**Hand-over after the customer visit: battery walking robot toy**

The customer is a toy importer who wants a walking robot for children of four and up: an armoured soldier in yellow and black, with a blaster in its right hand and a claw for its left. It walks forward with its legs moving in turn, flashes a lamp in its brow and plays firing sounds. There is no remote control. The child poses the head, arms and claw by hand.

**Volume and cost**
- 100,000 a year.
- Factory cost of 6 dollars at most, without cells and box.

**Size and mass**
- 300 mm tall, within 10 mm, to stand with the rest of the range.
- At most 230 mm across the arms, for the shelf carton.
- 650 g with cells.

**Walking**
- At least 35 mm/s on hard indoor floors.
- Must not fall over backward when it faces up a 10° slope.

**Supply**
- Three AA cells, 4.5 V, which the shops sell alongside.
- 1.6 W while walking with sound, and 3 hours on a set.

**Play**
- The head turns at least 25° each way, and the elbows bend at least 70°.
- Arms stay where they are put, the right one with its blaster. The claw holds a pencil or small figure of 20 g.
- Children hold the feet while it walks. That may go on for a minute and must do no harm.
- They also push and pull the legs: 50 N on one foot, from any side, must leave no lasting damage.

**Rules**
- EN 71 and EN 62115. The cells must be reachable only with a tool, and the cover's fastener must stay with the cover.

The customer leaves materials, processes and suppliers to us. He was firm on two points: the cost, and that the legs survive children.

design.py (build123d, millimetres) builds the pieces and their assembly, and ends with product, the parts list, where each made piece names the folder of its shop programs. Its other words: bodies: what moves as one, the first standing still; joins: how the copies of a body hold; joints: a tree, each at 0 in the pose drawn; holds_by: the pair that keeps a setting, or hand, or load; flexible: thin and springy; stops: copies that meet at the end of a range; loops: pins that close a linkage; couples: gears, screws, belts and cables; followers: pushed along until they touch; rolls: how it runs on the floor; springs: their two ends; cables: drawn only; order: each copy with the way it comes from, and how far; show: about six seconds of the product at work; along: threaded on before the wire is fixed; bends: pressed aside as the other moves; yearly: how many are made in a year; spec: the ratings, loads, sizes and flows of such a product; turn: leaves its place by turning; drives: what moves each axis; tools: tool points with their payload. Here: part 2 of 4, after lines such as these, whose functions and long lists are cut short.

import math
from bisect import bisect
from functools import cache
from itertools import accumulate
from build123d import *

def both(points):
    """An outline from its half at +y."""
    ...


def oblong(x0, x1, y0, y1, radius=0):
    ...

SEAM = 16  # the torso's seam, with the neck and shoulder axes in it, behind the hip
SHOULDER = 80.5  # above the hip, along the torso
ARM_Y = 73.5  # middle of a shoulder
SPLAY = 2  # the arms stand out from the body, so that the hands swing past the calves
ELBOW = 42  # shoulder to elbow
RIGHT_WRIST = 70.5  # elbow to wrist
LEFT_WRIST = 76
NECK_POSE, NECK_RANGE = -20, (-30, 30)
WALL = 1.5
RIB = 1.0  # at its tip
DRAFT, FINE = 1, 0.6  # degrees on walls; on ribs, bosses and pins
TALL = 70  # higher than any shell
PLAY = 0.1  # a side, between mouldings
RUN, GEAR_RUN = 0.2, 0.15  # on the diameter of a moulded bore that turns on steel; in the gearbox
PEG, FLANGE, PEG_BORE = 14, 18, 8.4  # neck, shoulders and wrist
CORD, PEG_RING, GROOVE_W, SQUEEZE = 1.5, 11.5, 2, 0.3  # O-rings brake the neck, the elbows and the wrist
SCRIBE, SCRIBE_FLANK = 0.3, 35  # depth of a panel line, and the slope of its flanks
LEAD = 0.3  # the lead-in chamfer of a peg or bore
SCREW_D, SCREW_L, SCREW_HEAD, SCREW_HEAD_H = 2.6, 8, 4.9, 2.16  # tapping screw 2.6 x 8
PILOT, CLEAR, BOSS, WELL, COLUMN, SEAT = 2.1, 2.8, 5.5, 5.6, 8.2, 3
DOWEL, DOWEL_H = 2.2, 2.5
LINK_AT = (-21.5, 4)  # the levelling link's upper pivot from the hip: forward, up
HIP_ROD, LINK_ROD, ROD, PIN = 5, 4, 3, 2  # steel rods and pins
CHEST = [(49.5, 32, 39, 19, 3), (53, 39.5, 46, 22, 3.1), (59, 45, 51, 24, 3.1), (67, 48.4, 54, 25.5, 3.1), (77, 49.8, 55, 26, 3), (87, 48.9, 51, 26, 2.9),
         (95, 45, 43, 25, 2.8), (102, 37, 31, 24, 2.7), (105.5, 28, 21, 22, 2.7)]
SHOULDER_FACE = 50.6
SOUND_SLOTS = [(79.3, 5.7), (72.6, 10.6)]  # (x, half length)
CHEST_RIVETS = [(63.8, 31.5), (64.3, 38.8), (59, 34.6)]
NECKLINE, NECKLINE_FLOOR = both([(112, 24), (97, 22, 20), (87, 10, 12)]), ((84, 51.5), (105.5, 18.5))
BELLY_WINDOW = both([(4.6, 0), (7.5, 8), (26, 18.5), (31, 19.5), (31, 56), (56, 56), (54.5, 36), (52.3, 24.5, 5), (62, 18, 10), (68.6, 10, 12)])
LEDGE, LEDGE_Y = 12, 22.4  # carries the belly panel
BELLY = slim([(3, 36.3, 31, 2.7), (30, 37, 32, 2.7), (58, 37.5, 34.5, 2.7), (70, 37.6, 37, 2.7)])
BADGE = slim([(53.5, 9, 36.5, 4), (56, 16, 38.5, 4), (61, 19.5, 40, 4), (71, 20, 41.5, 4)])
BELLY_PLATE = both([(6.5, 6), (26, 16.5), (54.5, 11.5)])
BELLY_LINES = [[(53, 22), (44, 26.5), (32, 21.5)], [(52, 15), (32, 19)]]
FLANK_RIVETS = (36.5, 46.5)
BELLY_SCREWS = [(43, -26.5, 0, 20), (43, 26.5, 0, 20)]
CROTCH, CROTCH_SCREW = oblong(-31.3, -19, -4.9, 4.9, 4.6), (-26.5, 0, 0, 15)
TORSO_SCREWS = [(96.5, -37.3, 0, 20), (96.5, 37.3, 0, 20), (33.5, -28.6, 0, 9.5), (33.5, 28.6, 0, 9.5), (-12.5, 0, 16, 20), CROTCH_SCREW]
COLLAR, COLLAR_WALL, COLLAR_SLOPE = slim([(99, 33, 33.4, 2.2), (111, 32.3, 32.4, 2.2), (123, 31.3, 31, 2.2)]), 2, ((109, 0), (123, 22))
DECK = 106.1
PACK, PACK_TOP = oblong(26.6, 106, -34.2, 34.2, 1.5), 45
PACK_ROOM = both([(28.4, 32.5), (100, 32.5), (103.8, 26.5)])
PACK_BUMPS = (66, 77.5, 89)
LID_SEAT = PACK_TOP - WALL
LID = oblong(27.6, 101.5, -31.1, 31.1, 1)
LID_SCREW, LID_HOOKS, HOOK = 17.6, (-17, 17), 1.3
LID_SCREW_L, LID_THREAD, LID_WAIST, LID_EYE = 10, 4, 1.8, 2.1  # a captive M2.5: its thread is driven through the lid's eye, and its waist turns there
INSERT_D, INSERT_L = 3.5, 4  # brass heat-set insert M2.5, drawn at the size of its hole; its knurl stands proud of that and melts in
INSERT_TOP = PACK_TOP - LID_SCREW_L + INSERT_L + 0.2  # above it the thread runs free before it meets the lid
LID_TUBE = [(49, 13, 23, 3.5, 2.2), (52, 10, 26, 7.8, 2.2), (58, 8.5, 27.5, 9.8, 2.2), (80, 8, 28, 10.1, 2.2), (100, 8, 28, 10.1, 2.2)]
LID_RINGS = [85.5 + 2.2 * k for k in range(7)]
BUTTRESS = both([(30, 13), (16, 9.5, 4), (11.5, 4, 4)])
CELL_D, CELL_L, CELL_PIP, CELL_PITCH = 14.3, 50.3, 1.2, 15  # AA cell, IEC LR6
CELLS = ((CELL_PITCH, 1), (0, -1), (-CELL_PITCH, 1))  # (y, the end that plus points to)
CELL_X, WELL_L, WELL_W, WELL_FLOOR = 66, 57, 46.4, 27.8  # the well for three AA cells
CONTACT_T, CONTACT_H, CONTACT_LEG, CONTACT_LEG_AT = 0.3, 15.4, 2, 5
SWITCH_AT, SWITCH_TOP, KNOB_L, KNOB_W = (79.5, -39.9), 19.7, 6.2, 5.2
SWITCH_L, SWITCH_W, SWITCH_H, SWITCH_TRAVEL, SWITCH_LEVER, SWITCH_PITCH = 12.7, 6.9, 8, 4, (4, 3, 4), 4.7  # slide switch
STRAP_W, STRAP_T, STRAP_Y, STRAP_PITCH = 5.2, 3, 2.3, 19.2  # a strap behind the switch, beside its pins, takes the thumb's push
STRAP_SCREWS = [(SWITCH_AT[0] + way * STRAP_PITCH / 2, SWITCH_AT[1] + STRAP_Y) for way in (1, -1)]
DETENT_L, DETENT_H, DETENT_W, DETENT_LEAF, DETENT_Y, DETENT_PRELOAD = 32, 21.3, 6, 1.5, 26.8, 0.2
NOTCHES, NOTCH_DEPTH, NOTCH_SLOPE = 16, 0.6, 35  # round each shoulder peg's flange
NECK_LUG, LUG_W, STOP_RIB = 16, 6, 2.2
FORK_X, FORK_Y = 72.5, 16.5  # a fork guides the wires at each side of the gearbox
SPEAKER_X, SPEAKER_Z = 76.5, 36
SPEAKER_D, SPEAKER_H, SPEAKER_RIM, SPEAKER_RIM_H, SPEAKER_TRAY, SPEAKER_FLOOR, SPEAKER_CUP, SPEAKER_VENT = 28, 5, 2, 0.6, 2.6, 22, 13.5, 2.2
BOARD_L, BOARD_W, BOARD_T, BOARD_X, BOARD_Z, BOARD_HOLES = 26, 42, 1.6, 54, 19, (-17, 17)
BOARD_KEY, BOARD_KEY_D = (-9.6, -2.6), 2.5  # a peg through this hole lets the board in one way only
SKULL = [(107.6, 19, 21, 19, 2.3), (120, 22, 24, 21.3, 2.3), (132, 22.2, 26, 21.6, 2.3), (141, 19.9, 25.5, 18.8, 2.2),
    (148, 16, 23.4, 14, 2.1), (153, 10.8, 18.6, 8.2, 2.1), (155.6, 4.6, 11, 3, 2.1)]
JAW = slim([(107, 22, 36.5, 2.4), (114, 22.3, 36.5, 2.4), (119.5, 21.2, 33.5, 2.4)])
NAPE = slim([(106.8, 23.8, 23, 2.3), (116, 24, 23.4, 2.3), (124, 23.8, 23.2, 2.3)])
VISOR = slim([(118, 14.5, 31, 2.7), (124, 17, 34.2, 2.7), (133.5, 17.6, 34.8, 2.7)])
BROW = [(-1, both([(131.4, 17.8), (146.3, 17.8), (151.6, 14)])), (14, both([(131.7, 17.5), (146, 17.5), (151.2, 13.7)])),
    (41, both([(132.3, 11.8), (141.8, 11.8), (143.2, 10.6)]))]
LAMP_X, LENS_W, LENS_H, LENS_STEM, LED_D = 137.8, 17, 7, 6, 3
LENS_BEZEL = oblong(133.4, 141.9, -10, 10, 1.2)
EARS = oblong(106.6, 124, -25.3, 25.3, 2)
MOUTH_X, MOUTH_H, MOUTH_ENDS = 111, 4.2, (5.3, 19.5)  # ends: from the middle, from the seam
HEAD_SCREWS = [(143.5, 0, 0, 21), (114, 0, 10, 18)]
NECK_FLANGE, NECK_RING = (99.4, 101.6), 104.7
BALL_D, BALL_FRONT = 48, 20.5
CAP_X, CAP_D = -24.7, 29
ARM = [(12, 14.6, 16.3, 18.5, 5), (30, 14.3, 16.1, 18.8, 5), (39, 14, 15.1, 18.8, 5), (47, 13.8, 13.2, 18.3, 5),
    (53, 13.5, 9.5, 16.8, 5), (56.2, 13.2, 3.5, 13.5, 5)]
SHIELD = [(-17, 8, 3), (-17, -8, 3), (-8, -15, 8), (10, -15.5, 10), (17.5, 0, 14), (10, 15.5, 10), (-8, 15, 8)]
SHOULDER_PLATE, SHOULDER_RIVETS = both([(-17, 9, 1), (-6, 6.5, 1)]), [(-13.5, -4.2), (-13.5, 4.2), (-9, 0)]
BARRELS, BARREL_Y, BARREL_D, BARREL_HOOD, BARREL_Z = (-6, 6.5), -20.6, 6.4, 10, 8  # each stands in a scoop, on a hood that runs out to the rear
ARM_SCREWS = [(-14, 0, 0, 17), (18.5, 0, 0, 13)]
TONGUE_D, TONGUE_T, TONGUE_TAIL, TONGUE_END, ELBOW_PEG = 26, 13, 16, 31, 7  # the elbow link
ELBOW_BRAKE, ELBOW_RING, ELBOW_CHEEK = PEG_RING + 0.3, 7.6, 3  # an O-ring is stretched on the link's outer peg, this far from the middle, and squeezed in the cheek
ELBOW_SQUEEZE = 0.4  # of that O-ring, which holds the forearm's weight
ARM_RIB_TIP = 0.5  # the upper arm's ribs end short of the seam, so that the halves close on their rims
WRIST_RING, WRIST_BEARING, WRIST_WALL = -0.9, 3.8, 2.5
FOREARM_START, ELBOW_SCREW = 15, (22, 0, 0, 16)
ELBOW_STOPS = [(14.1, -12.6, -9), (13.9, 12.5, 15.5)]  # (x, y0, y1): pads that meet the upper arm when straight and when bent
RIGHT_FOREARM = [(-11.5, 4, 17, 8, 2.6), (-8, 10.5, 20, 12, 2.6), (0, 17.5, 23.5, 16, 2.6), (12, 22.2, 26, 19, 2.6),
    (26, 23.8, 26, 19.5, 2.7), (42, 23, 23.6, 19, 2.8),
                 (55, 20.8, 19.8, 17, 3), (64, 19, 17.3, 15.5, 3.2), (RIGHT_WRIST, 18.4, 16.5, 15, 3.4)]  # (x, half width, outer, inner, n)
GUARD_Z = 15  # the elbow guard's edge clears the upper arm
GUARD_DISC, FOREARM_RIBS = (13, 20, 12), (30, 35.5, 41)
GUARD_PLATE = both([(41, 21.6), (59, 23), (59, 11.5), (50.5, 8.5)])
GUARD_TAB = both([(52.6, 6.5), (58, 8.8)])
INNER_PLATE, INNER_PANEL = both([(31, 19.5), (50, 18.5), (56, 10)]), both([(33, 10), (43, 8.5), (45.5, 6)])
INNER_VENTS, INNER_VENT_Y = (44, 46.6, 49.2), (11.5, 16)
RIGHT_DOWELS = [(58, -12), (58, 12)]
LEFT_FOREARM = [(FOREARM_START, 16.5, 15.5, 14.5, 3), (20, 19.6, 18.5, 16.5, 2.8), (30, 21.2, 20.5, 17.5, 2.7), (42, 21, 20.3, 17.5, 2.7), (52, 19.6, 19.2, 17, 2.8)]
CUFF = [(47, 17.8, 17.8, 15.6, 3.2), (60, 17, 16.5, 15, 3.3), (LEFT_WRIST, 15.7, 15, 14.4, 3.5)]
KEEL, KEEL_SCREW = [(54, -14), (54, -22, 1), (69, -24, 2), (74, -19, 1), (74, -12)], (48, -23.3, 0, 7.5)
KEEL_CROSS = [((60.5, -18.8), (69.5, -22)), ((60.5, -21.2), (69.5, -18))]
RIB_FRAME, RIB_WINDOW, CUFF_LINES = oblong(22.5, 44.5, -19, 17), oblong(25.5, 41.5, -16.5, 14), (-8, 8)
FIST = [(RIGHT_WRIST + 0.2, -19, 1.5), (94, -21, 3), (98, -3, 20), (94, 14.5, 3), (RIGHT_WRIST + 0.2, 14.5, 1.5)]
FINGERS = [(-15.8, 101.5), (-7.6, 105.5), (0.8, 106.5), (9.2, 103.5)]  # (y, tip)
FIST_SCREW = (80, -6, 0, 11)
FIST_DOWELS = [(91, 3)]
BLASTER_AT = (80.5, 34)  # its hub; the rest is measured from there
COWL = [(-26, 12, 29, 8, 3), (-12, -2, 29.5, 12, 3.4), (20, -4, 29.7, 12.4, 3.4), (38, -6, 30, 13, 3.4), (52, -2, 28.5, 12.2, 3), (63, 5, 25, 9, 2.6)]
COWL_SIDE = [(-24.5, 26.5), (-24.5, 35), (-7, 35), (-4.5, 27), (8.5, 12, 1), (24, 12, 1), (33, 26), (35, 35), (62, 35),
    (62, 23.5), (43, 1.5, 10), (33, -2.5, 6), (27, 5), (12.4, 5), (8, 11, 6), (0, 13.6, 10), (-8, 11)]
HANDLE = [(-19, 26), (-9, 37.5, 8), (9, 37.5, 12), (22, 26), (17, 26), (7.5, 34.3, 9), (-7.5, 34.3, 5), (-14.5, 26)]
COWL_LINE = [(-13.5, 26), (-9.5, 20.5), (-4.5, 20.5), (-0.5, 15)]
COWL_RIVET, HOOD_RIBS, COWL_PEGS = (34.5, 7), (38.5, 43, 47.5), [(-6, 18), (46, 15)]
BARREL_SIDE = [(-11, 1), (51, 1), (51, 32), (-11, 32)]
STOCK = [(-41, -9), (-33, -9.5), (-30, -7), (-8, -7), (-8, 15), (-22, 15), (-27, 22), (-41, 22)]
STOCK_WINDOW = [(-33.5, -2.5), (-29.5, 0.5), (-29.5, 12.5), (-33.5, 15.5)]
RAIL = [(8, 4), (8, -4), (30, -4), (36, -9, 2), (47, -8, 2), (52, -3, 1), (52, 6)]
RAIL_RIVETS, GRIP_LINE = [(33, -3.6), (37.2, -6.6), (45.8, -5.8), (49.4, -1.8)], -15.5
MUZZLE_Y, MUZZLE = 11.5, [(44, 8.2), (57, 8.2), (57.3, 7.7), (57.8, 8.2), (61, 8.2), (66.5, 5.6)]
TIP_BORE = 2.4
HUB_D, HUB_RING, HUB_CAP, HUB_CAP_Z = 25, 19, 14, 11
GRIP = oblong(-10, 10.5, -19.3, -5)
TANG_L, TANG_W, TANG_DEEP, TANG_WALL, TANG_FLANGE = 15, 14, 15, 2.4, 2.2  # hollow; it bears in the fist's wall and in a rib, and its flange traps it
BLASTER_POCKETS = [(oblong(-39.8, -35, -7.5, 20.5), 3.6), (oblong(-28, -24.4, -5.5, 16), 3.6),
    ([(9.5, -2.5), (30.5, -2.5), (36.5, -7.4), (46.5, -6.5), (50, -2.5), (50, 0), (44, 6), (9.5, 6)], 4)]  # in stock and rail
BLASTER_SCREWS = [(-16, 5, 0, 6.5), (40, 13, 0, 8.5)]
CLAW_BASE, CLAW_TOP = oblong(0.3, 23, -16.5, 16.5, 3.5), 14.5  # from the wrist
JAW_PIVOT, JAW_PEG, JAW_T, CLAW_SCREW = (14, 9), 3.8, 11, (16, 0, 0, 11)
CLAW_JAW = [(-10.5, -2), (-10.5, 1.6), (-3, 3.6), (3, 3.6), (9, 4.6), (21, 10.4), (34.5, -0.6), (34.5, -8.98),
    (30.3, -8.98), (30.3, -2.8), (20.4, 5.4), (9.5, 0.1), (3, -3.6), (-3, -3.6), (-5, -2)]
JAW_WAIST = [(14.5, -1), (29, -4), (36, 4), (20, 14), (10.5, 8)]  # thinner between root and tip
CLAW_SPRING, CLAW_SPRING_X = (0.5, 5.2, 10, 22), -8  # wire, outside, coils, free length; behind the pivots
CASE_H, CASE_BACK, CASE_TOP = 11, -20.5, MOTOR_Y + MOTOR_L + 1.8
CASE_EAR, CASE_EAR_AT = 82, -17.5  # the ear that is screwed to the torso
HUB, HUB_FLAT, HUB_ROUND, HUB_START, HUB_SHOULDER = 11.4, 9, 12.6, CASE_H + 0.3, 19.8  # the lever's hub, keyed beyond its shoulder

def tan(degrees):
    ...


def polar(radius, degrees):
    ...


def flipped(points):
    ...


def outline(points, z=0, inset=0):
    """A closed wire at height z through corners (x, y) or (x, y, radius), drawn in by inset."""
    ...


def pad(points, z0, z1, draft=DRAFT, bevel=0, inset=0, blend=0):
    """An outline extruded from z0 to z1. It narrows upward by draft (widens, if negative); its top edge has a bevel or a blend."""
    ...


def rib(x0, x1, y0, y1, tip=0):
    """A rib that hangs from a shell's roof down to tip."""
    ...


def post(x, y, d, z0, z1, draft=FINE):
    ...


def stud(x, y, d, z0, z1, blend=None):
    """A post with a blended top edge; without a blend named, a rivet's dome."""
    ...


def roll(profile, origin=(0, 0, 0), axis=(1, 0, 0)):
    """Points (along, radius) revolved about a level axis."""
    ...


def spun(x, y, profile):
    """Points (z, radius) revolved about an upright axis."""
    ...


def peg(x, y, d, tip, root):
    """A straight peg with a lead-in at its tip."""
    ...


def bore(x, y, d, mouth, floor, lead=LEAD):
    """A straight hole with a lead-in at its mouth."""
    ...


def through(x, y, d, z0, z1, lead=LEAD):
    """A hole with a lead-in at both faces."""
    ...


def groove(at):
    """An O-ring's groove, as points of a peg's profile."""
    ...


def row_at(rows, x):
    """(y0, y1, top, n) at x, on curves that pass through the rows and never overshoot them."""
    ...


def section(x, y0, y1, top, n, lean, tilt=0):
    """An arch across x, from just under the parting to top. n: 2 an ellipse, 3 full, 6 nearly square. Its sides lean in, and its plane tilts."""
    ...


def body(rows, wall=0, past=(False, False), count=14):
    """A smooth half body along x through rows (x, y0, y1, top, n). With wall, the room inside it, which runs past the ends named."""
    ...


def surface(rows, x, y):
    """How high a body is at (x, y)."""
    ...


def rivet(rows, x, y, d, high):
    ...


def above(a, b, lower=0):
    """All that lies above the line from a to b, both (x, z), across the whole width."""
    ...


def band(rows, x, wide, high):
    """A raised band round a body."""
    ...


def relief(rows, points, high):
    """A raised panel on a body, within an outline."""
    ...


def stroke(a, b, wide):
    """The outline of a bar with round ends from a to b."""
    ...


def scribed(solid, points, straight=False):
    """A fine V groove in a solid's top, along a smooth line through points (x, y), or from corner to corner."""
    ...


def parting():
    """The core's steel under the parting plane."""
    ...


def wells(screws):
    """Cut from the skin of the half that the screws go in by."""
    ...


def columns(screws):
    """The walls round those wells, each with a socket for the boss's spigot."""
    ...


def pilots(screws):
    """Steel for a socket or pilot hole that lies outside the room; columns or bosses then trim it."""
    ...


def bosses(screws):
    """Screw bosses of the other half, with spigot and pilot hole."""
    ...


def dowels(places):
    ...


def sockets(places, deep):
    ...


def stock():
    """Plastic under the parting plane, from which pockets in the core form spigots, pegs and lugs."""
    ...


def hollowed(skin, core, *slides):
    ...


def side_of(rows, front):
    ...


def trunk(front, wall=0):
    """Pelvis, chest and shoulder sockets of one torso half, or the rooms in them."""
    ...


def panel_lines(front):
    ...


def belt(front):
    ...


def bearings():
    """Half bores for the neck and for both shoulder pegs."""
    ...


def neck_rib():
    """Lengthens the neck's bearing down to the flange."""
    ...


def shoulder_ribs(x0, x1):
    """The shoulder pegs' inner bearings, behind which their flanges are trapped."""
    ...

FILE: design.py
@cache
def torso_front():
    chest = side_of(CHEST, True)
    with BuildPart() as skin:
        add(trunk(True))
        add(panel_lines(True), mode=Mode.SUBTRACT)
        add(belt(True))
        add([pad(CROTCH, -1, 18, blend=2), *(rivet(chest, x, way * y, 3.8, 1.6) for x, y in CHEST_RIVETS for way in (1, -1))])
        add([*(pad(oblong(100, COLLAR_SLOPE[0][0], way * 30.2, way * 32.6), -1, 9) - above((103, 9), (COLLAR_SLOPE[0][0], 0.8)) for way in (1, -1)), stock()])
        add(pad(NECKLINE, 10, TALL, -DRAFT) & above(*NECKLINE_FLOOR), mode=Mode.SUBTRACT)
        add(pad(BELLY_WINDOW, LEDGE, TALL, -FINE), mode=Mode.SUBTRACT)
        add([pad(oblong(x - 0.65, x + 0.65, -half, half, 0.5), 48, TALL, 0) for x, half in SOUND_SLOTS], mode=Mode.SUBTRACT)
        add([post(x, y, CLEAR, 5, 20, 0) for x, y, *_ in BELLY_SCREWS], mode=Mode.SUBTRACT)
    with BuildPart() as core:
        add([parting(), *trunk(True, WALL), *pilots([CROTCH_SCREW])])
        add(pad(NECKLINE, 8, TALL, -DRAFT, inset=-WALL) & above(*NECKLINE_FLOOR, WALL), mode=Mode.SUBTRACT)
        add(pad(BELLY_WINDOW, LEDGE - WALL, TALL, -FINE, inset=-WALL) - pad(oblong(-5, 80, -LEDGE_Y, LEDGE_Y), 0, TALL + 1), mode=Mode.SUBTRACT)
        add([*bosses(TORSO_SCREWS), neck_rib(), *shoulder_ribs(SHOULDER - 9.5, SHOULDER + 9.5)], mode=Mode.SUBTRACT)
        add([rib(SHOULDER - RIB / 2, SHOULDER + RIB / 2, way * (DETENT_Y + DETENT_W + 0.9), way * SHOULDER_FACE, PEG / 2 + 0.4) for way in (1, -1)],
             mode=Mode.SUBTRACT)  # these take a pull on the arms
        add(post(SPEAKER_X, 0, SPEAKER_D + 2.6, SPEAKER_Z - 2, TALL, -FINE) - post(SPEAKER_X, 0, SPEAKER_D + 0.2, 0, SPEAKER_Z, 0)
            - post(SPEAKER_X, 0, SPEAKER_D - 2, SPEAKER_Z - 1, TALL + 1), mode=Mode.SUBTRACT)
        add(bearings())
        add(pad(oblong(-HUB_ROUND / 2 - 0.5, HUB_ROUND / 2 + 0.5, -26, 26), -1, SEAM + HUB_ROUND / 2 + 0.2))  # the levers' hubs pass here
    return skin.part, core.part


def contact_legs():
    """Where the contacts' legs pass through the floor of the cell well: (x, y)."""
    return [(CELL_X + end * (WELL_L / 2 - 0.5), end * (y + way * at)) for end in (1, -1) for y,
        at in ((CELL_PITCH, CONTACT_LEG_AT), (-CELL_PITCH / 2, CONTACT_LEG_AT + CELL_PITCH / 2)) for way in (1, -1)]


def cell_stops():
    """Dividers in the well, and blocks that take a jolt of the cells before the contacts are bent too far."""
    dividers = [pad(oblong(CELL_X - 12, CELL_X + 12, y - 0.6, y + 0.6), WELL_FLOOR - 0.5, WELL_FLOOR + 4) for y in (-CELL_PITCH / 2, CELL_PITCH / 2)]
    return dividers + [pad(oblong(CELL_X + end * (CELL_L / 2 + 0.8 - CELL_PIP * (end == plus)), CELL_X + end * (WELL_L / 2 + 0.5), y - 1, y + 1),
        WELL_FLOOR - 0.5, WELL_FLOOR + 3)
                       for y, plus in CELLS for end in (1, -1)]


@cache
def torso_rear():
    well = oblong(CELL_X - WELL_L / 2, CELL_X + WELL_L / 2, -WELL_W / 2, WELL_W / 2, 1.5)
    (sx, sy), strap, turn = SWITCH_AT, SWITCH_TOP - SWITCH_H, math.radians(NECK_RANGE[1])
    switch = oblong(sx - SWITCH_L / 2, sx + SWITCH_L / 2, sy - SWITCH_W / 2, sy + SWITCH_W / 2)
    key = BOARD_X - BOARD_KEY[0], BOARD_KEY[1]
    neck_stop = NECK_LUG * math.sin(turn) + LUG_W / 2 * math.cos(turn) + 0.1
    with BuildPart() as skin:
        add(trunk(False))
        add(panel_lines(False), mode=Mode.SUBTRACT)
        add([belt(False), body(COLLAR, count=5), pad(PACK, -1, PACK_TOP, bevel=0.6)])
        add([pad(BUTTRESS, 10, LID_SEAT), pad(both([(20, 11), (7.5, 6, 4)]), 10, 35),
             pad(oblong(17.5, 21.5, -20.5, 20.5, 1.8), 5, 30, blend=1.2), pad(CROTCH, -1, 6, blend=1.5)])
        add([stud(x, way * 33.4, 7.4, 15, 38) for x in PACK_BUMPS for way in (1, -1)])
        add([*(stud(x, way * 35.4, 5.5, -1, 11) for x in FLANK_RIVETS for way in (1, -1)),
             pad(oblong(sx - 7.8, sx + 7.8, sy - 4.9, sy + 6.4, 1.2), 11, SWITCH_TOP + 2.8), stock()])
        add(pad([(22, -31.3), (22, 31.3), (LID[1][0] + 0.2, 31.3), (LID[1][0] + 0.2, -31.3)], LID_SEAT, TALL, 0), mode=Mode.SUBTRACT)
        add([pad(well, WELL_FLOOR, TALL, -FINE), *wells(TORSO_SCREWS)], mode=Mode.SUBTRACT)
        add([post(LID_SCREW, 0, INSERT_D + 0.9, INSERT_TOP, TALL, -FINE), bore(LID_SCREW, 0, INSERT_D, INSERT_TOP, INSERT_TOP - INSERT_L),
             post(LID_SCREW, 0, CLEAR, INSERT_TOP - INSERT_L - 1, TALL, 0)], mode=Mode.SUBTRACT)  # the insert stops on a shoulder
        add(cell_stops())
        add([pad(oblong(LID[1][0] - 4.6, LID[1][0] + 0.2, y - 4.2, y + 4.2), LID_SEAT - 2.5, TALL, 0) for y in LID_HOOKS], mode=Mode.SUBTRACT)
        add([pad(oblong(x - 0.5, x + 0.5, y - CONTACT_LEG / 2 - PLAY / 2, y + CONTACT_LEG / 2 + PLAY / 2), WELL_FLOOR - 3, WELL_FLOOR + 1, 0)
             for x, y in contact_legs()], mode=Mode.SUBTRACT)
        add(pad(oblong(sx - (KNOB_L + SWITCH_TRAVEL + 1) / 2, sx + (KNOB_L + SWITCH_TRAVEL + 1) / 2, sy - KNOB_W / 2 - PLAY, sy + KNOB_W / 2 + PLAY),
            10, TALL, -FINE), mode=Mode.SUBTRACT)
    with BuildPart() as core:
        add([parting(), *trunk(False, WALL), pad(PACK_ROOM, -1, LID_SEAT - WALL), pad(BUTTRESS, 10, LID_SEAT - WALL - 0.1, inset=WALL),
             pad(both([(20, 11), (7.5, 6, 4)]), 10, 35 - WALL, inset=WALL), *pilots([(*CROTCH_SCREW[:3], 1)])])
        add([pad(well, WELL_FLOOR - WALL, TALL, -FINE, inset=-WALL), *columns(TORSO_SCREWS), neck_rib(),
             *shoulder_ribs(SHOULDER - DETENT_L / 2, SHOULDER + DETENT_L / 2 - 0.5)], mode=Mode.SUBTRACT)
        for way in (1, -1):
            for end in (1, -1):  # pockets for the ends of the detent frames
                x = SHOULDER + end * DETENT_L / 2
                add(rib(x - end * 1.6, x + end * 1.2, way * (WELL_W / 2 + 1.2), way * (DETENT_Y + DETENT_W + 1.3))
                    - pad(oblong(x - end * 3, x + end * 0.15, way * (DETENT_Y - 0.15), way * (DETENT_Y + DETENT_W + 0.15)), -1, DETENT_H / 2 + PLAY),
                    mode=Mode.SUBTRACT)
            add(pad(oblong(PACK_ROOM[0][0] - 0.8, TORSO_SCREWS[2][0] - 1, way * 25.4, way * 33), 9, TALL, -FINE),
                mode=Mode.SUBTRACT)  # ties the screw's well to the wall
            add(rib(FORK_X - RIB / 2, FORK_X + RIB / 2, way * (FORK_Y - 2.8), way * (FORK_Y + 2.8))
                - pad(oblong(FORK_X - 2, FORK_X + 2, way * (FORK_Y - 1.5), way * (FORK_Y + 1.5)), -1, 7.5), mode=Mode.SUBTRACT)
            add(rib(NECK_FLANGE[0], 105, way * neck_stop, way * (neck_stop + STOP_RIB), 10), mode=Mode.SUBTRACT)  # the neck's stop
        add(rib(23.5, 24.5, -14, 14) - pad(oblong(20, 28, -CASE_H - 0.1, CASE_H + 0.1), -1, -CASE_BACK - SEAM + 0.1),
            mode=Mode.SUBTRACT)  # cradles the gearbox
        add([post(x, y, BOSS, z, TALL, -FINE) - post(x, y, PILOT, z - 1, min(z + 18, WELL_FLOOR - 1)) for x, y,
             z in [(CASE_EAR, 0, -CASE_EAR_AT - SEAM), *((BOARD_X, y, BOARD_Z) for y in BOARD_HOLES)]], mode=Mode.SUBTRACT)
        add(post(*key, DOWEL + 1.6, BOARD_Z, TALL, -FINE) + peg(*key, DOWEL, BOARD_Z - BOARD_T - 1, BOARD_Z + 1), mode=Mode.SUBTRACT)
        add([rib(sx - SWITCH_L / 2 - 1.2, sx + SWITCH_L / 2 + 1.2, sy - SWITCH_W / 2 - 1.2, -DETENT_Y - DETENT_W - 1, SWITCH_TOP - SWITCH_H + 2),
             pad(oblong(LID_SCREW - 5, LID_SCREW + 3.8, -3.8, 3.8, 2.5), PACK_TOP - LID_SCREW_L - 2, TALL, -FINE)], mode=Mode.SUBTRACT)
        add(rib(sx - STRAP_PITCH / 2 - BOSS / 2, TORSO_SCREWS[0][0] - WELL / 2, sy + STRAP_Y - BOSS / 2, -DETENT_Y - DETENT_W - 1.2, strap),
            mode=Mode.SUBTRACT)  # the strap's seat
        add([post(x, y, PILOT, strap - 1, strap - STRAP_T + SCREW_L + 0.7) for x, y in STRAP_SCREWS])
        add([pad(switch, 10, SWITCH_TOP, FINE, inset=-0.2), pad(switch, strap - 0.1, strap + 0.4, 45, inset=-0.6)])  # the switch's pocket
        add(pad(oblong(sx - SWITCH_L / 2 + 0.4, sx + SWITCH_L / 2 - 0.4, sy - SWITCH_W / 2, sy + SWITCH_W / 2),
            SWITCH_TOP - 1, SWITCH_TOP + 1.3, 0))  # the slider's foot runs here
        add([pad(oblong(LID[1][0] - 0.5, LID[1][0] + HOOK + 0.2, y - 4.2, y + 4.2), LID_SEAT - 3, LID_SEAT - 0.1, 0)
             for y in LID_HOOKS])  # the lid hooks under these lips
        inside = body(COLLAR, COLLAR_WALL, (False, True), 5) & pad(oblong(DECK, 130, -50, 50), -2, TALL, FINE)
        add(inside.cut(*(Rot(angle, 0, 0) * Solid.make_loft([outline(oblong(DECK - 1, 125, -half, half), z) for z, half in ((27.6, 0.4), (32, 2.8))])
            for angle in range(-24, 25, 12))))  # the collar is serrated inside
        add(pad(oblong(COLLAR_SLOPE[0][0] - 1, 131, -40, 40), -1, 23, 0) - above(*COLLAR_SLOPE))
        add([*bearings(), pad(oblong(LINK_AT[1] - LINK_ROD / 2 - 0.3, LINK_AT[1] + LINK_ROD / 2 + 0.3, -26, 26), -1, -LINK_AT[0] - SEAM + LINK_ROD / 2 + 0.1)])
    return skin.part, core.part


@cache
def belly_panel():
    belly = body(BELLY, count=6)
    with BuildPart() as skin:
        add(belly.cut(*(scribed(belly, side, True) for line in BELLY_LINES for side in (line, flipped(line)))))
        add([body(BADGE, count=8), pad(BELLY_PLATE, 20, 36, 2, bevel=1.6)])
        add([roll([(14, 1), (15, 2), (25, 2), (25.4, 1.6), (26, 2), (38, 2), (38.4, 1.6), (39, 2), (51, 2), (51.3, 1)], (0, way * 5.5, 35.6)) for way in (1, -1)])
        add([pad(oblong(x - 0.5, x + 0.5, -2.4, 2.4), 35, 36.7) for x in range(40, 52, 2)])
        add([pad(oblong(x - 0.5, x + 0.5, way * 8.6, way * (13.6 - abs(x - 26) / 5)), 35, 36.6) for x in range(22, 40, 2) for way in (1, -1)])
        add(pad(BELLY_WINDOW, -1, TALL, inset=PLAY, draft=FINE), mode=Mode.INTERSECT)
        add([*(stud(x, way * 34, 6.4, -1, 21.5) for x in FLANK_RIVETS for way in (1, -1)), stock()])
    with BuildPart() as core:
        add([body(BELLY, WALL, count=6), body(BADGE, WALL, count=8), pad(BELLY_PLATE, 20, 36 - WALL, 2, bevel=1, inset=WALL)])
        add(pad(BELLY_WINDOW, -1, TALL, inset=PLAY + 1.2, draft=FINE), mode=Mode.INTERSECT)
        add([parting(), pad(oblong(0, 75, -LEDGE_Y, LEDGE_Y), -1, 22),
             pad(oblong(60, 75, -16.5, 16.5), 20, SPEAKER_Z - LEDGE + 0.5)])  # clears gearbox and speaker
        add([post(x, y, BOSS, 0, TALL, -FINE) - post(x, y, PILOT, -1, deep) for x, y, _, deep in BELLY_SCREWS], mode=Mode.SUBTRACT)
    return skin.part, core.part


@cache
def lid():
    tubes = [LID_TUBE, [(x, -y1, -y0, top, n) for x, y0, y1, top, n in LID_TUBE]]
    bridge = oblong(65, 82, -19, 19)
    with BuildPart() as skin:
        add([pad(LID, -1, WALL), pad(oblong(LID_SCREW - 5.5, 30, -5.5, 5.5, 4), -1, WALL), *(body(rows, count=10) for rows in tubes),
             pad(bridge, -1, 10.5, 2, bevel=0.6)])
        add([band(rows, x, 1.8, 0.5) for rows in tubes for x in LID_RINGS])
        add([*(pad(oblong(52, 66, way * 15.5, way * 20.5, 2.2), 3, 10.3, blend=0.8) - above((51, 7.4), (58, 10.6)) for way in (1, -1)), stock()])
        add([pad(oblong(72, 76, -4.5, 4.5, 0.6), 5, 20, 0), post(74, 0, 5.2, 5, 20, 0)], mode=Mode.SUBTRACT)
        add([pad(oblong(32, 33.4, 14, 26, 0.5), -1, 5, 0), bore(LID_SCREW, 0, LID_EYE, WALL, -1)], mode=Mode.SUBTRACT)
    with BuildPart() as core:
        add([*(body(rows, WALL, count=10) for rows in tubes), pad(bridge, -1, 10.5 - WALL, 2, inset=WALL)])
        add([rib(x, x + RIB, -30, 30) for x in (58, 86)], mode=Mode.SUBTRACT)  # these keep the cells down
        add(parting())
        add([pad(oblong(LID[1][0] - 2, LID[1][0] + HOOK, y - 4, y + 4), -1.6, 0.5, 0) for y in LID_HOOKS], mode=Mode.SUBTRACT)
    return skin.part, core.part


def neck_peg():
    return roll([(NECK_FLANGE[0], FLANGE / 2 - 3), (NECK_FLANGE[0] + 0.1, FLANGE / 2), (NECK_FLANGE[1] - 0.1, FLANGE / 2),
        (NECK_FLANGE[1], PEG / 2), *groove(NECK_RING), (109, PEG / 2)])


def neck_bore():
    return roll([(96, PEG_BORE / 2), (111, PEG_BORE / 2)])


def lens_outline(play=0):
    return oblong(LAMP_X - LENS_H / 2 - play, LAMP_X + LENS_H / 2 + play, -LENS_W / 2 - play, LENS_W / 2 + play, 2.2)


def brow(wall=0):
    return Solid.make_loft([outline(points, z - (wall + 0.9) * (wall > 0 and z > 20), wall) for z, points in BROW], ruled=True)


@cache
def helmet_front():
    skull, top = side_of(SKULL, True), BROW[-1][0]
    with BuildPart() as skin:
        add([body(skull), body(JAW, count=6), body(VISOR, count=6), brow()])
        add([band(JAW, MOUTH_X - MOUTH_H / 2 - 0.9, 1.6, 1.3), band(JAW, MOUTH_X + MOUTH_H / 2 + 1.1, 2, 1.3), band(VISOR, 120.6, 2.4, 1.1)])
        add([pad(EARS, -1, 17.5, bevel=2.6), pad(oblong(106.7, 114.6, -5.1, 5.1, 1), 12, 42, FINE, bevel=1),
             pad(both([(113, 4), (120, 5), (123.5, 2.5)]), 20, 38.4, bevel=0.8), neck_peg()])
        for way in (1, -1):
            add([pad(oblong(123, 131, way * 19, way * 23.4), -1, 12, bevel=1), pad(oblong(113.6, 118.5, way * 12.5, way * 18, 1), 15, 32.6, bevel=1.2),
                 pad(oblong(117.5, 125, way * 15.4, way * 19.3), 10, 25, bevel=0.8)])
            add([pad(oblong(x - 0.65, x + 0.65, way * 19.8, way * 22.6), 8, 19, FINE) for x in (116.4, 118.8, 121.2)])  # cheek vents
            add([pad(oblong(x - 1.3, x + 1.3, way * 15, way * y), 12, z, 2, bevel=0.4) for x, y, z in ((133.6, 19, 19.6), (137.2, 18.6, 19.2))])  # temple vents
        add([*(pad(oblong(115.5, 121, y - 0.5, y + 0.5), 36, 39) for y in (-2, 0, 2)), stock()])
        add([pad(lens_outline(PLAY), top - 1, TALL, -DRAFT), pad(LENS_BEZEL, top - 0.6, top + 1, -8), post(LAMP_X, 0, LENS_STEM + PLAY, 30, TALL, 0)],
            mode=Mode.SUBTRACT)
    with BuildPart() as core:
        add([parting(), body(skull, WALL), body(JAW, WALL, count=6), body(VISOR, WALL, count=6), brow(WALL),
             pad(EARS, -1, 17.5 - WALL, bevel=1.4, inset=WALL + 0.2), neck_bore()])
        add(pad(oblong(108.8, 113.2, -3.4, 3.4), 12, 40, FINE))
        add(pad(oblong(112, 123, -7, 7, 2), 8, 27.6))
        add(pad(both([(112.4, 2.6), (120, 3.4), (122, 1.6)]), 20, 36.8))
        add(bosses(HEAD_SCREWS), mode=Mode.SUBTRACT)
    return skin.part, core.part

@cache
def helmet_rear():
    skull = side_of(SKULL, False)
    with BuildPart() as skin:
        add([body(skull), body(NAPE, count=5), band(skull, 142, 3, 0.8), pad(BROW[0][1], -1, 7, 20)])
        add([pad(EARS, -1, 6, bevel=1.2), pad(oblong(123, 129.5, -5, 5), 10, 24.2, bevel=1), neck_peg()])
        add([pad(oblong(NECK_FLANGE[0] + 0.2, NECK_FLANGE[1] - 0.2, -LUG_W / 2 - 0.1, LUG_W / 2 + 0.1), 6, NECK_LUG,
             FINE), stock()])  # meets the neck's stops
        add(wells(HEAD_SCREWS), mode=Mode.SUBTRACT)
    with BuildPart() as core:
        add([parting(), body(skull, WALL), body(NAPE, WALL, count=5), neck_bore()])
        add(columns(HEAD_SCREWS), mode=Mode.SUBTRACT)
    return skin.part, core.part


def make_torso_front():
    return hollowed(*torso_front())


def make_torso_rear():
    return hollowed(*torso_rear())


def make_belly_panel():
    return hollowed(*belly_panel())


def make_lid():
    return hollowed(*lid())


def make_helmet_front():
    return hollowed(*helmet_front())


def make_helmet_rear():
    return hollowed(*helmet_rear())


def make_mouth_strip():
    """It lies on the jaw's curve; the one at the other side is the same piece turned over."""
    y0, y1, top, n = row_at(JAW, MOUTH_X)

    def arch(*levels):
        return Solid.make_loft([Plane.YZ.to_local_coords(section(x, y0 - out, y1 + out, top + out, n, tan(1.5 * DRAFT))) for x, out in levels], ruled=True)

    with BuildPart() as strip:
        add(arch((0, 1.85), (MOUTH_H / 2 - 0.5, 1.7), (MOUTH_H / 2, 1.3)))
        add(arch((-1, 0.08), (MOUTH_H, 0.15)), mode=Mode.SUBTRACT)
        add(pad(oblong(MOUTH_ENDS[0] + PLAY, 40, MOUTH_ENDS[1], 50), 0, MOUTH_H), mode=Mode.INTERSECT)
        mirror(about=Plane.XY)
    return strip.part


def make_lens():
    with BuildPart() as lens:
        with BuildSketch():
            RectangleRounded(LENS_H, LENS_W, 2.2)
        extrude(amount=1.6, taper=2)
        fillet(lens.faces().sort_by(Axis.Z)[-1].edges(), 0.6)
        with BuildSketch():  # its stem holds the LED
            Circle(LENS_STEM / 2)
        extrude(amount=-4.4, taper=FINE)
        with BuildSketch():
            Circle((LED_D + PLAY) / 2)
        extrude(amount=-4.4, mode=Mode.SUBTRACT)
    return lens.part


def make_slider():
    with BuildPart() as slider:
        with BuildSketch():
            Rectangle(SWITCH_L - SWITCH_TRAVEL - 1.6, SWITCH_W - 3 * PLAY)
        extrude(amount=1)
        with BuildSketch():
            Rectangle(KNOB_L, KNOB_W)
        extrude(amount=5.4, taper=FINE)
        chamfer(slider.faces().sort_by(Axis.Z)[-1].edges(), 0.4)
        with BuildSketch():  # takes the switch's lever
            Rectangle(SWITCH_LEVER[0] + RUN, SWITCH_LEVER[1] + RUN)
        extrude(amount=SWITCH_LEVER[2], mode=Mode.SUBTRACT)
    return slider.part


def make_switch_strap():
    with BuildPart() as strap:
        with BuildSketch():
            SlotCenterToCenter(STRAP_PITCH, STRAP_W)
            with Locations((0, -STRAP_Y)):  # clears the switch's pins
                RectangleRounded(2 * SWITCH_PITCH + 3, 1.6, 0.5, mode=Mode.SUBTRACT)
        extrude(amount=STRAP_T, taper=DRAFT)
        add([through(way * STRAP_PITCH / 2, 0, CLEAR, 0, STRAP_T, 0.2) for way in (1, -1)], mode=Mode.SUBTRACT)
    return strap.part


def make_detent_frame():
    """Two leaves, each with a tooth that sits in a notch of the shoulder peg's flange; they click on at 0.3 N m. Drawn free."""
    apex, back = FLANGE / 2 - NOTCH_DEPTH - DETENT_PRELOAD, DETENT_H / 2 - DETENT_LEAF + 0.1
    with BuildPart() as frame:
        with BuildSketch():
            RectangleRounded(DETENT_L, DETENT_H, 1.5)
            RectangleRounded(DETENT_L - 4.4, DETENT_H - 2 * DETENT_LEAF, 1, mode=Mode.SUBTRACT)
            with PolarLocations(0, 2):
                Polygon(*((way * (y - apex) / tan(NOTCH_SLOPE), y) for way, y in ((-1, back), (-1, apex + 0.1), (1, apex + 0.1), (1, back))), align=None)
        extrude(amount=DETENT_W / 2, both=True, taper=FINE)
    return frame.part


# ======== Arms, hands and blaster

def notched_flange():
    """A slide forms it at the end of each shoulder peg."""
    half = math.degrees(NOTCH_DEPTH / tan(NOTCH_SLOPE) / (FLANGE / 2))
    return pad([polar(FLANGE / 2 - NOTCH_DEPTH * (1 - abs(out)), 360 * k / NOTCHES + out * half) for k in range(NOTCHES) for out in (-1, -0.15, 0.15, 1)],
        0, DETENT_W, FINE)


@cache
def upper_arm(front):
    rows, socket = side_of(ARM, front), ARM_Y - SHOULDER_FACE - 0.2
    slot, splayed, flange = TONGUE_T / 2 + 0.3, Rot(0, 0, -SPLAY), ARM_Y - DETENT_Y - DETENT_W
    inner, outer, gland, lip = (ELBOW_PEG + RUN) / 2, (ELBOW_BRAKE + RUN) / 2, ELBOW_BRAKE / 2 + CORD - ELBOW_SQUEEZE, ELBOW_RING + GROOVE_W / 2

    def ball(wall):
        cap = roll([(CAP_X + wall - 0.3, 1), (CAP_X + wall + 0.4, CAP_D / 2 - 0.6 - wall), (CAP_X + 5 + wall, CAP_D / 2 + 0.8 - wall),
            (CAP_X + 5.5 + wall, CAP_D / 2 + 2.2 - wall), (-10, CAP_D / 2 + 3.4 - wall)])
        collar = roll([(10, 19 - wall), (socket - 2 * wall - 0.3, 13 - 0.1 * wall), (socket - 2 * wall, 5)], axis=(0, 1, 0))
        sphere = Rot(0, 0, 100) * Solid.make_sphere(BALL_D / 2 - wall, angle1=-10) & pad(oblong(-30, 30, -30, socket - 2 * wall - 1), -6, 30)
        return [sphere - above((0, BALL_FRONT - wall), (1, BALL_FRONT - wall)) if front else sphere, cap, collar]

    def hoods(wall):
        return [Solid.make_loft([Wire.make_circle(d / 2, Plane((x, y, z)).rotated((0, 0, 90))) for y, z, d in
            ((BARREL_Y - 0.1, -1, BARREL_HOOD - 2 * wall), (BARREL_Y + 4.6 + wall, 15 - wall, 2.4))]) for x in BARRELS]

    with BuildPart() as skin:
        add([*ball(0), splayed * body(rows, count=10)])
        add(roll([(20, PEG / 2), (flange, PEG / 2), (flange, FLANGE / 2 + 1), (flange + DETENT_W + 1, FLANGE / 2 + 1)], axis=(0, 1, 0)))
        if front:
            add([pad(SHIELD, 8, BALL_FRONT + 1.3, 3, bevel=0.8), pad(SHOULDER_PLATE, 10, BALL_FRONT + 3, 2, bevel=0.5)])
            add([stud(x, y, 3, BALL_FRONT, BALL_FRONT + 4.4) for x, y in SHOULDER_RIVETS])
            add([post(x, BARREL_Y, BARREL_HOOD, -1, BARREL_Z + 1, 2) for x in BARRELS])
            add([post(x, BARREL_Y, BARREL_HOOD - 0.2, BARREL_Z, 30, -DRAFT) for x in BARRELS], mode=Mode.SUBTRACT)
            add([*(stud(x, BARREL_Y, BARREL_D, BARREL_Z - 1, 15, 1) for x in BARRELS), *(stud(x, BARREL_Y, BARREL_D / 2, 12, 16.8) for x in BARRELS), stock()])
            add(splayed * pad(oblong(ELBOW - TONGUE_D / 2 - 0.6, 70, -slot, slot), -0.1, TALL, -FINE), mode=Mode.SUBTRACT)
        else:
            add([*hoods(0), splayed * pad(oblong(33, 50, -7, 7, 1.5), 12, 19.4, 2, bevel=0.4), stock()])
            add(wells(ARM_SCREWS), mode=Mode.SUBTRACT)
    with BuildPart() as core:
        add([parting(), *ball(WALL), splayed * body(rows, WALL, count=10),
             roll([(15, PEG_BORE / 2), (flange, PEG_BORE / 2), (flange + 2, PEG / 2 - 1), (ARM_Y, PEG / 2 - 1)], axis=(0, 1, 0))])
        if front:
            add(splayed * rib(ELBOW - TONGUE_D / 2 - 3.2, ELBOW - TONGUE_D / 2 - 1.8, -16, 16, 7), mode=Mode.SUBTRACT)  # backs the bent elbow's stop
            add([pad(SHIELD, 8, BALL_FRONT - 0.6, 3, inset=WALL + 0.2), *(post(x, BARREL_Y, BARREL_HOOD - 2 * WALL, -1, BARREL_Z, 2) for x in BARRELS)])
            add([post(x, BARREL_Y, BARREL_HOOD + 2 * WALL, BARREL_Z - WALL, 30, -DRAFT) for x in BARRELS], mode=Mode.SUBTRACT)
            add([post(x, BARREL_Y, BARREL_D - 2.6, 0, 13.5) for x in BARRELS])
        else:
            add(hoods(WALL))
        add([splayed * rib(ELBOW - TONGUE_D / 2 - 2.5 * front, 60, way * (slot + 0.1), way * (slot + ELBOW_CHEEK)) for way in (1, -1)],
             mode=Mode.SUBTRACT)  # the elbow's bearings
        add([rib(ARM_SCREWS[1][0] - RIB / 2, ARM_SCREWS[1][0] + RIB / 2, -BALL_D / 2, PLAY - BOSS / 2, ARM_RIB_TIP),
             splayed * rib(-BALL_D / 2, ELBOW - TONGUE_D / 2 + 1, -slot - 2 * RIB, -slot - RIB, ARM_RIB_TIP)],
            mode=Mode.SUBTRACT)  # tie the outer cheek to the lower screw, so that the halves stay shut on the O-ring
        add(bosses(ARM_SCREWS) if front else columns(ARM_SCREWS), mode=Mode.SUBTRACT)
        add(splayed * roll([(-11, outer), (-lip - 0.05, outer), (-lip, gland), (0, gland), (0.1, inner), (11, inner)], (ELBOW, 0, 0), (0, 1, 0)))
        if not front:
            add(splayed * pad(oblong(ELBOW, 60, -slot, slot), -1, TONGUE_TAIL / 2 + 0.7))  # clears the link's tail
    return skin.part, core.part, pad(oblong(-11, 11, flange, 90), 0, 11, 0) - Pos(0, flange, 0) * Rot(-90, 0, 0) * notched_flange()


@cache
def elbow_link():
    tail, end = pad(oblong(0, TONGUE_END, -TONGUE_TAIL / 2, TONGUE_TAIL / 2, 2), -1, TONGUE_T, FINE), TONGUE_T + ELBOW_CHEEK + 0.6
    with BuildPart() as skin:
        add([stud(0, 0, TONGUE_D - 0.5, -1, TONGUE_T, 0.6), tail, stock()])
        add(peg(0, 0, ELBOW_BRAKE, end, TONGUE_T - 1) - post(0, 0, ELBOW_BRAKE - 2 * WALL, TONGUE_T, end + 1, -DRAFT))
        add(bore(ELBOW_SCREW[0], 0, BOSS + 0.3, TONGUE_T, 5), mode=Mode.SUBTRACT)  # the forearm's boss pins the tail
    with BuildPart() as core:
        add([parting(), post(0, 0, TONGUE_D - 2 * WALL, -1, TONGUE_T - WALL - 0.3, DRAFT),
             pad(oblong(0, TONGUE_END, -TONGUE_TAIL / 2, TONGUE_TAIL / 2, 2), -1, TONGUE_T - WALL, FINE, inset=WALL)])
        add([peg(0, 0, ELBOW_PEG, -3, 0.2), post(0, 0, ELBOW_PEG + 0.6, 0, TALL, -FINE)], mode=Mode.SUBTRACT)
        add(post(0, 0, ELBOW_PEG - 2.8, -4, TONGUE_T - WALL))
    return skin.part, core.part


def elbow_ribs(stops):
    """A rib across holds the link's tail."""
    end, backs = TONGUE_END - 3.3, [0, *((y0 + y1) / 2 for _, y0, y1 in stops)]
    return [rib(end, end + RIB, min(backs) - 1, max(*backs, TONGUE_TAIL / 2 + 2.5) + 1),
        *(rib(FOREARM_START + 1, end + RIB / 2, y - RIB / 2, y + RIB / 2) for y in backs)]


def link_notch():
    return pad(oblong(FOREARM_START - 3, TONGUE_END + 1, -TONGUE_TAIL / 2 - 0.15, TONGUE_TAIL / 2 + 0.15), -1, TONGUE_T / 2 + PLAY)


@cache
def right_forearm(outer):
    rows = side_of(RIGHT_FOREARM, outer)
    (x, ring, disc), plate = GUARD_DISC, relief(rows[4:], INNER_PLATE, 1)
    vents = [scribed(plate, [(at, way * y) for y in INNER_VENT_Y], True) for at in INNER_VENTS for way in (1, -1)]
    with BuildPart() as skin:
        add(body(rows, count=16))
        if outer:
            add([band(rows, at, 4.6, 1.2) & pad(oblong(20, 50, -22.2, 22.2), -1, TALL) for at in FOREARM_RIBS])
            add(body([(at, y0 - 1, y1 + 1, top + 1, n) for at, y0, y1, top, n in rows[4:]], count=8) & pad(GUARD_PLATE, -1, TALL))
            add([relief(rows[4:], GUARD_TAB, 0.7), stud(x, 0, ring, 20, 26.6, 0.5), stud(x, 0, disc, 20, 27.8, 0.7), stock()])
            add(post(x, 0, ring - 2.6, 26.05, 30, 0) - post(x, 0, disc + 1, 20, 31, 0), mode=Mode.SUBTRACT)
        else:
            add([band(rows, FOREARM_START + 12, 4.4, 0.9), plate.cut(*vents), relief(rows[4:], INNER_PANEL, 1.5), stock()])
            add(wells([ELBOW_SCREW]), mode=Mode.SUBTRACT)
    with BuildPart() as core:
        add(body(rows, WALL, count=16))
        add([rib(FOREARM_START - 0.2, FOREARM_START + WALL, -30, 30), *elbow_ribs(ELBOW_STOPS), rib(RIGHT_WRIST - WRIST_WALL, RIGHT_WRIST, -30, 30)],
             mode=Mode.SUBTRACT)
        add([parting(), pad(oblong(-20, FOREARM_START, -30, 30), -1, GUARD_Z if outer else 30, FINE), link_notch(), *pilots([ELBOW_SCREW] if outer else [])])
        add([rib(at + 0.1, FOREARM_START + 1.2, y0, y1) for at, y0, y1 in ELBOW_STOPS], mode=Mode.SUBTRACT)
        add([*bosses([ELBOW_SCREW]), *sockets(RIGHT_DOWELS, 14)] if outer else [*columns([ELBOW_SCREW]), *dowels(RIGHT_DOWELS)], mode=Mode.SUBTRACT)
        add(pad(oblong(RIGHT_WRIST - 4, RIGHT_WRIST + 2, -PEG / 2 - 0.15, PEG / 2 + 0.15), -1, PEG / 2 + PLAY))  # for the fist's square neck
    return skin.part, core.part


@cache
def left_forearm(outer):
    rows, cuff, (x, y, *_) = side_of(LEFT_FOREARM, outer), side_of(CUFF, outer), KEEL_SCREW
    sleeve = body(cuff, count=5)
    with BuildPart() as skin:
        add([body(rows, count=10), sleeve.cut(*(scribed(sleeve, [(53, y), (LEFT_WRIST - 3, 0.9 * y)], True) for y in CUFF_LINES))])
        if outer:
            add(relief(rows, RIB_FRAME, 1) - pad(RIB_WINDOW, 0, 30, -FINE))
        add([band(cuff, LEFT_WRIST - 2.2, 3, 0.8), band(rows, 49.5, 3.4, 0.7),
             *(pad(oblong(at - 0.05, FOREARM_START + 1.2, y0, y1), -1, 9, FINE) for at, y0, y1 in ELBOW_STOPS)])
        add([band(rows, at, 4.4, 1.3) & pad(oblong(20, 50, -18, 15), 6, TALL) for at in (30, 37)] if outer else band(rows, 36, 16, 0.8)
             & pad(oblong(20, 50, -10, 10), 6, TALL))
        add([roll([(15, 6.5), (24, 6), (24.6, 5)], (27, 0, 0), (0, 1, 0)), pad(oblong(33, 50, 16, 22.4, 1), -1, 4, bevel=0.6),
             pad(KEEL, -1, 4, bevel=0.6), pad(oblong(x - 4.3, x + 4.3, y - 4.3, y + 8, 4), -1, 9, bevel=0.5), stock()])
        add([pad(stroke(*bar, 1.6), 3, 4.5 + k / 10) for k, bar in enumerate(KEEL_CROSS)])
        if not outer:
            add(wells([ELBOW_SCREW, KEEL_SCREW]), mode=Mode.SUBTRACT)
    with BuildPart() as core:
        add([body(rows, WALL, count=10), body(cuff, WALL, count=5)])
        add(elbow_ribs(ELBOW_STOPS[:1]), mode=Mode.SUBTRACT)
        add([parting(), link_notch(), roll([(15, 4.4), (22.6, 4.2)], (27, 0, 0), (0, 1, 0)), *pilots([KEEL_SCREW, ELBOW_SCREW] if outer else [(x, y, 0, 1)])])
        add(bosses([ELBOW_SCREW, KEEL_SCREW]) if outer else columns([ELBOW_SCREW, KEEL_SCREW]), mode=Mode.SUBTRACT)
        add(rib(LEFT_WRIST - WRIST_BEARING, LEFT_WRIST - 1, -10, 10), mode=Mode.SUBTRACT)
        add(roll([(LEFT_WRIST - 6, PEG / 2 + PLAY), (LEFT_WRIST + 2, PEG / 2 + PLAY)]))  # the claw turns in this bore
    return skin.part, core.part


@cache
def fist(outer):
    top, (hub_x, hub_y) = 14.5 if outer else 12.5, BLASTER_AT
    tang_end = hub_y + GRIP[0][1] - TANG_DEEP
    fingers = [oblong(86 + k / 5, tip, y - 4.5, y + 4.5, 4.2) for k, (y, tip) in enumerate(FINGERS)]
    thumb = oblong(77, 98, 5.3, 14, 4)
    behind = RIGHT_WRIST - WRIST_WALL - 0.3
    neck = oblong(behind - 2, RIGHT_WRIST + 2, -PEG / 2, PEG / 2)
    with BuildPart() as skin:
        add([pad(FIST, -1, top, 2, bevel=3.2), *(pad(finger, -1, (12.4 if outer else 15.4) - k / 10, blend=3.4) for k, finger in enumerate(fingers))])
        add(pad(oblong(72.5, 88.5, -12.5, 6, 1), 10, top + 1.4, 3, bevel=0.7) if outer else pad(thumb, -1, 17, FINE, blend=3.2))
        add([pad(neck, -1, PEG / 2), pad(oblong(behind - 2.2, behind, -FLANGE / 2, FLANGE / 2), -1, FLANGE / 2), stock()])  # trapped in the forearm
        if not outer:
            add(wells([FIST_SCREW]), mode=Mode.SUBTRACT)
    with BuildPart() as core:
        add([parting(), pad(FIST, -1, top - WALL, 2, bevel=2.4, inset=WALL),
             *(pad(finger, -1, (12.4 if outer else 15.4) - WALL - k / 10, inset=WALL, blend=1.8) for k, finger in enumerate(fingers))])
        if not outer:
            add(pad(thumb, 8, 17 - WALL, inset=WALL + 0.3, blend=1.5))
        add(pad(oblong(behind - 4, RIGHT_WRIST + 4, -PEG / 2 + WALL, PEG / 2 - WALL), -1, PEG / 2 - WALL))
        add([rib(RIGHT_WRIST, hub_x + 14, FIST[-1][1] - WRIST_WALL, 16), rib(RIGHT_WRIST, FIST_DOWELS[0][0] + 1, tang_end + LEAD, tang_end + LEAD + WALL)],
             mode=Mode.SUBTRACT)  # a thicker wall and a rib carry the blaster's tang
        add(pad(oblong(hub_x - TANG_L / 2 - 0.15, hub_x + TANG_L / 2 + 0.15, tang_end - 1, 17), -1, TANG_W / 2 + PLAY))
        add([*bosses([FIST_SCREW]), *sockets(FIST_DOWELS, 11)] if outer else [*columns([FIST_SCREW]), *dowels(FIST_DOWELS)], mode=Mode.SUBTRACT)
    return skin.part, core.part


@cache
def blaster(right):
    gap, floor = WALL + 0.4, GRIP[0][1]
    barrel = [(x, y0 + gap, y1 - gap, top - gap, n) for x, y0, y1, top, n in COWL]
    receiver, joints = oblong(-23, -6, -3, 13, 2), [(x + 0.4 * way, 2 - SCRIBE * (way == 0)) for x in (12, 20.5) for way in (-1, 0, 1)]
    with BuildPart() as skin:
        add(body(barrel, count=10) & pad(BARREL_SIDE, -2, 20))
        add([roll(MUZZLE, (0, MUZZLE_Y, 0)), pad(STOCK, -1, 3.6, bevel=0.6), pad(oblong(-41.3, -37, -9.3, 22.3, 0.8), -1, 5.6, bevel=0.5),
             pad(receiver, -1, 8, bevel=1.5), pad(RAIL, -1, 4, bevel=0.6), pad(GRIP, -1, 7.5, bevel=1)])
        add([stud(0, 0, HUB_D, -1, 11, 1.2), stud(0, 0, HUB_RING, 5, 13, 0.9),
             *(pad(oblong(x - 1.6, x + 1.6, -5.8, 0), -1, 4.6, bevel=0.4) for x in (15, 20.5, 26))])
        add([roll([(x0, 0.8), (x0 + 1, 2), *joints, (x1 - 1, 2), (x1, 0.8)], (0, y, surface(barrel, 15, y) - 0.9)) for y, x0, x1 in ((15.6, 8, 24.5), (20.4, 4, 27.5))])
        add([stud(x, y, 1.8, 3, 4.5, 0.4) for x, y in RAIL_RIVETS])
        add(pad(oblong(-12, 12, GRIP_LINE - 0.1, GRIP_LINE + 0.1), 7.5 - SCRIBE, 8, SCRIBE_FLANK - 90), mode=Mode.SUBTRACT)
        add([pad(oblong(-TANG_L / 2, TANG_L / 2, floor - TANG_DEEP, floor + 1.5), -1, TANG_W / 2),
             pad(oblong(-TANG_L / 2 - 0.1, TANG_L / 2 + TANG_FLANGE, floor - 5.3, floor - 3), -1, TANG_W / 2 + TANG_FLANGE, bevel=LEAD), stock()])
        add([pad(STOCK_WINDOW, -0.1, 10, -DRAFT), post(0, 0, HUB_CAP + 2 * PLAY, HUB_CAP_Z, 20, 0),
             post(0, 0, DOWEL + 1 + PLAY, 5, 12, 0), *(post(x, y, DOWEL + PLAY, 4, 20, 0) for x, y in COWL_PEGS)], mode=Mode.SUBTRACT)
        if not right:
            add(wells(BLASTER_SCREWS), mode=Mode.SUBTRACT)
    with BuildPart() as core:
        add(body(barrel, WALL, count=10) & pad(BARREL_SIDE, -2, 20, inset=WALL))
        add([parting(), roll([(45.6, 6.4), (60, 6.4), (64.7, 4.4), (64.8, 2.6), (68, 2.6)], (0, MUZZLE_Y, 0)),
             post(0, 0, HUB_D - 2 * WALL, -1, 11 - WALL, DRAFT), pad(GRIP, -1, 7.5 - WALL, inset=WALL), pad(receiver, -1, 8 - WALL, bevel=0.8, inset=WALL)])
        add([pad(pocket, -1, top - WALL) for pocket, top in BLASTER_POCKETS])
        add(pad(oblong(-TANG_L / 2, TANG_L / 2, floor - TANG_DEEP - 4, floor + 5), -1, TANG_W / 2 - TANG_WALL, inset=TANG_WALL))
        add(bosses(BLASTER_SCREWS) if right else columns(BLASTER_SCREWS), mode=Mode.SUBTRACT)
    return skin.part, core.part


@cache
def cowl(right):
    gap, hood = WALL + 0.4 - PLAY, body(COWL, count=10)
    with BuildPart() as skin:
        add([hood - scribed(hood, COWL_LINE, True), *(band(COWL, x, 3.6, 1) & pad(oblong(30, 60, 17, 40), -2, 20) for x in HOOD_RIBS)])
        add(pad(COWL_SIDE, -2, 20), mode=Mode.INTERSECT)
        add([pad(HANDLE, -1, 4, bevel=0.6), stud(*COWL_RIVET, 9.5, 11, 15.4, 3.6), stock()])
        if not right:  # over the blaster's front screw
            add(post(*BLASTER_SCREWS[1][:2], WELL, 5, 20, -FINE), mode=Mode.SUBTRACT)
    with BuildPart() as core:
        add([parting(), body([(x, y0 + gap, y1 - gap, top - gap, n) for x, y0, y1, top, n in COWL], count=10), post(*COWL_RIVET, 5, 5, 13)])
        add([post(x, y, DOWEL - 0.05, surface(COWL, x, y) - gap - 1.8, TALL, -FINE) for x, y in COWL_PEGS], mode=Mode.SUBTRACT)
    return skin.part, core.part


@cache
def claw_base(outer):
    (x, y), neck, cheek, spring = JAW_PIVOT, -WRIST_BEARING - 2 * PLAY, JAW_T / 2 + 0.2, JAW_PIVOT[0] + CLAW_SPRING_X
    with BuildPart() as skin:
        add([pad(CLAW_BASE, -1, CLAW_TOP, 2, bevel=1.8),
             roll([(neck - 2.2, 3), (neck - 2.1, FLANGE / 2), (neck - 0.1, FLANGE / 2), (neck, PEG / 2), *groove(WRIST_RING), (1.5, PEG / 2)])])
        add([*(pad(oblong(3, 17, way * 14, way * 18, 1), -1, 7.5, bevel=0.8) for way in (1, -1)),
             pad(oblong(2.5, 22, -7, 7, 1), 10, CLAW_TOP + 1.6, 2, bevel=0.6), stock()])
        if outer:
            add(stud(9, 0, 9, CLAW_TOP, CLAW_TOP + 4.6, 1))
        else:
            add(wells([CLAW_SCREW]), mode=Mode.SUBTRACT)
    with BuildPart() as core:
        add([parting(), pad(CLAW_BASE, -1, CLAW_TOP - WALL, 2, bevel=1, inset=WALL), roll([(-8, PEG_BORE / 2), (4, PEG_BORE / 2)])])
        add([pad(oblong(17.5, 26, way * 7.75, way * 18), -1, JAW_T / 2 + 0.3) for way in (1, -1)])  # the jaws' windows, whose edges stop them both ways
        if outer:
            add(post(9, 0, 5.8, 10, CLAW_TOP + 3))
        for way in (1, -1):  # the jaws' pivots stand on the outer half, and clock the inner one by its sockets
            shoulder = post(x, way * y, JAW_PEG + 2.4, cheek, TALL, -FINE)
            pivot = spun(x, way * y, [(-cheek - 2.5, JAW_PEG / 2 - 0.6), (-cheek - 1.9, JAW_PEG / 2 - 0.07), (cheek + 1, JAW_PEG / 2 + 0.07)])
            add(shoulder + pivot if outer else shoulder - bore(x, way * y, JAW_PEG + PLAY / 2, cheek, cheek + 3), mode=Mode.SUBTRACT)
        add(rib(1, spring + 4, -RIB / 2, RIB / 2) - roll([(-2, CLAW_SPRING[1] / 2 + 0.15), (2, CLAW_SPRING[1] / 2 + 0.15)], (spring, 0, 0), (0, 1, 0)),
            mode=Mode.SUBTRACT)  # a saddle holds the spring's middle
        add(bosses([CLAW_SCREW]) if outer else columns([CLAW_SCREW]), mode=Mode.SUBTRACT)
    return skin.part, core.part


def make_claw_jaw():
    eye = (JAW_PEG + RUN) / 2
    with BuildPart() as jaw:
        add(pad(CLAW_JAW, 0, JAW_T / 2, FINE, bevel=0.5))
        add(pad(JAW_WAIST, JAW_T / 2 - 0.8, JAW_T, -20), mode=Mode.SUBTRACT)
        add(spun(0, 0, [(0, eye), (JAW_T / 2 - LEAD, eye + 0.06), (JAW_T / 2 + 0.1, eye + LEAD + 0.16)]), mode=Mode.SUBTRACT)
        mirror(about=Plane.XY)
        add(roll([(-3, 0.9), (-2, 1.9), (0, 1.9)], (CLAW_SPRING_X, 0, 0), (0, 1, 0)))  # a low cone centres the spring
    return jaw.part


def make_hub_cap():
    with BuildPart() as cap:
        with BuildSketch(Plane.XZ):
            with BuildLine():
                Polyline((HUB_CAP / 2 - 0.1, 1.4), (HUB_CAP / 2, 0), (DOWEL / 2 + 0.5, 0), (DOWEL / 2 + 0.5, -2), (0, -2), (0, 2.6))
                TangentArc((0, 2.6), (HUB_CAP / 2 - 0.1, 1.4), tangent=(1, 0))
            make_face()
        revolve(axis=Axis.Z)
    return cap.part


def make_muzzle_tip():
    """Its collar is trapped behind the muzzle's wall."""
    with BuildPart() as tip:
        with BuildSketch():
            with BuildLine():
                Polyline((0, 4.4), (0, 2.5), (-1.95, 2.5), (-1.95, 3.7), (-3.2, 3.7), (-3.2, TIP_BORE / 2), (1, TIP_BORE / 2), (1, 0), (3.2, 0))
                TangentArc((3.2, 0), (0, 4.4), tangent=(0, 1))
            make_face()
        revolve(axis=Axis.X)
    return tip.part


@cache
def make_upper_arm_front_right():
    return hollowed(*upper_arm(True))
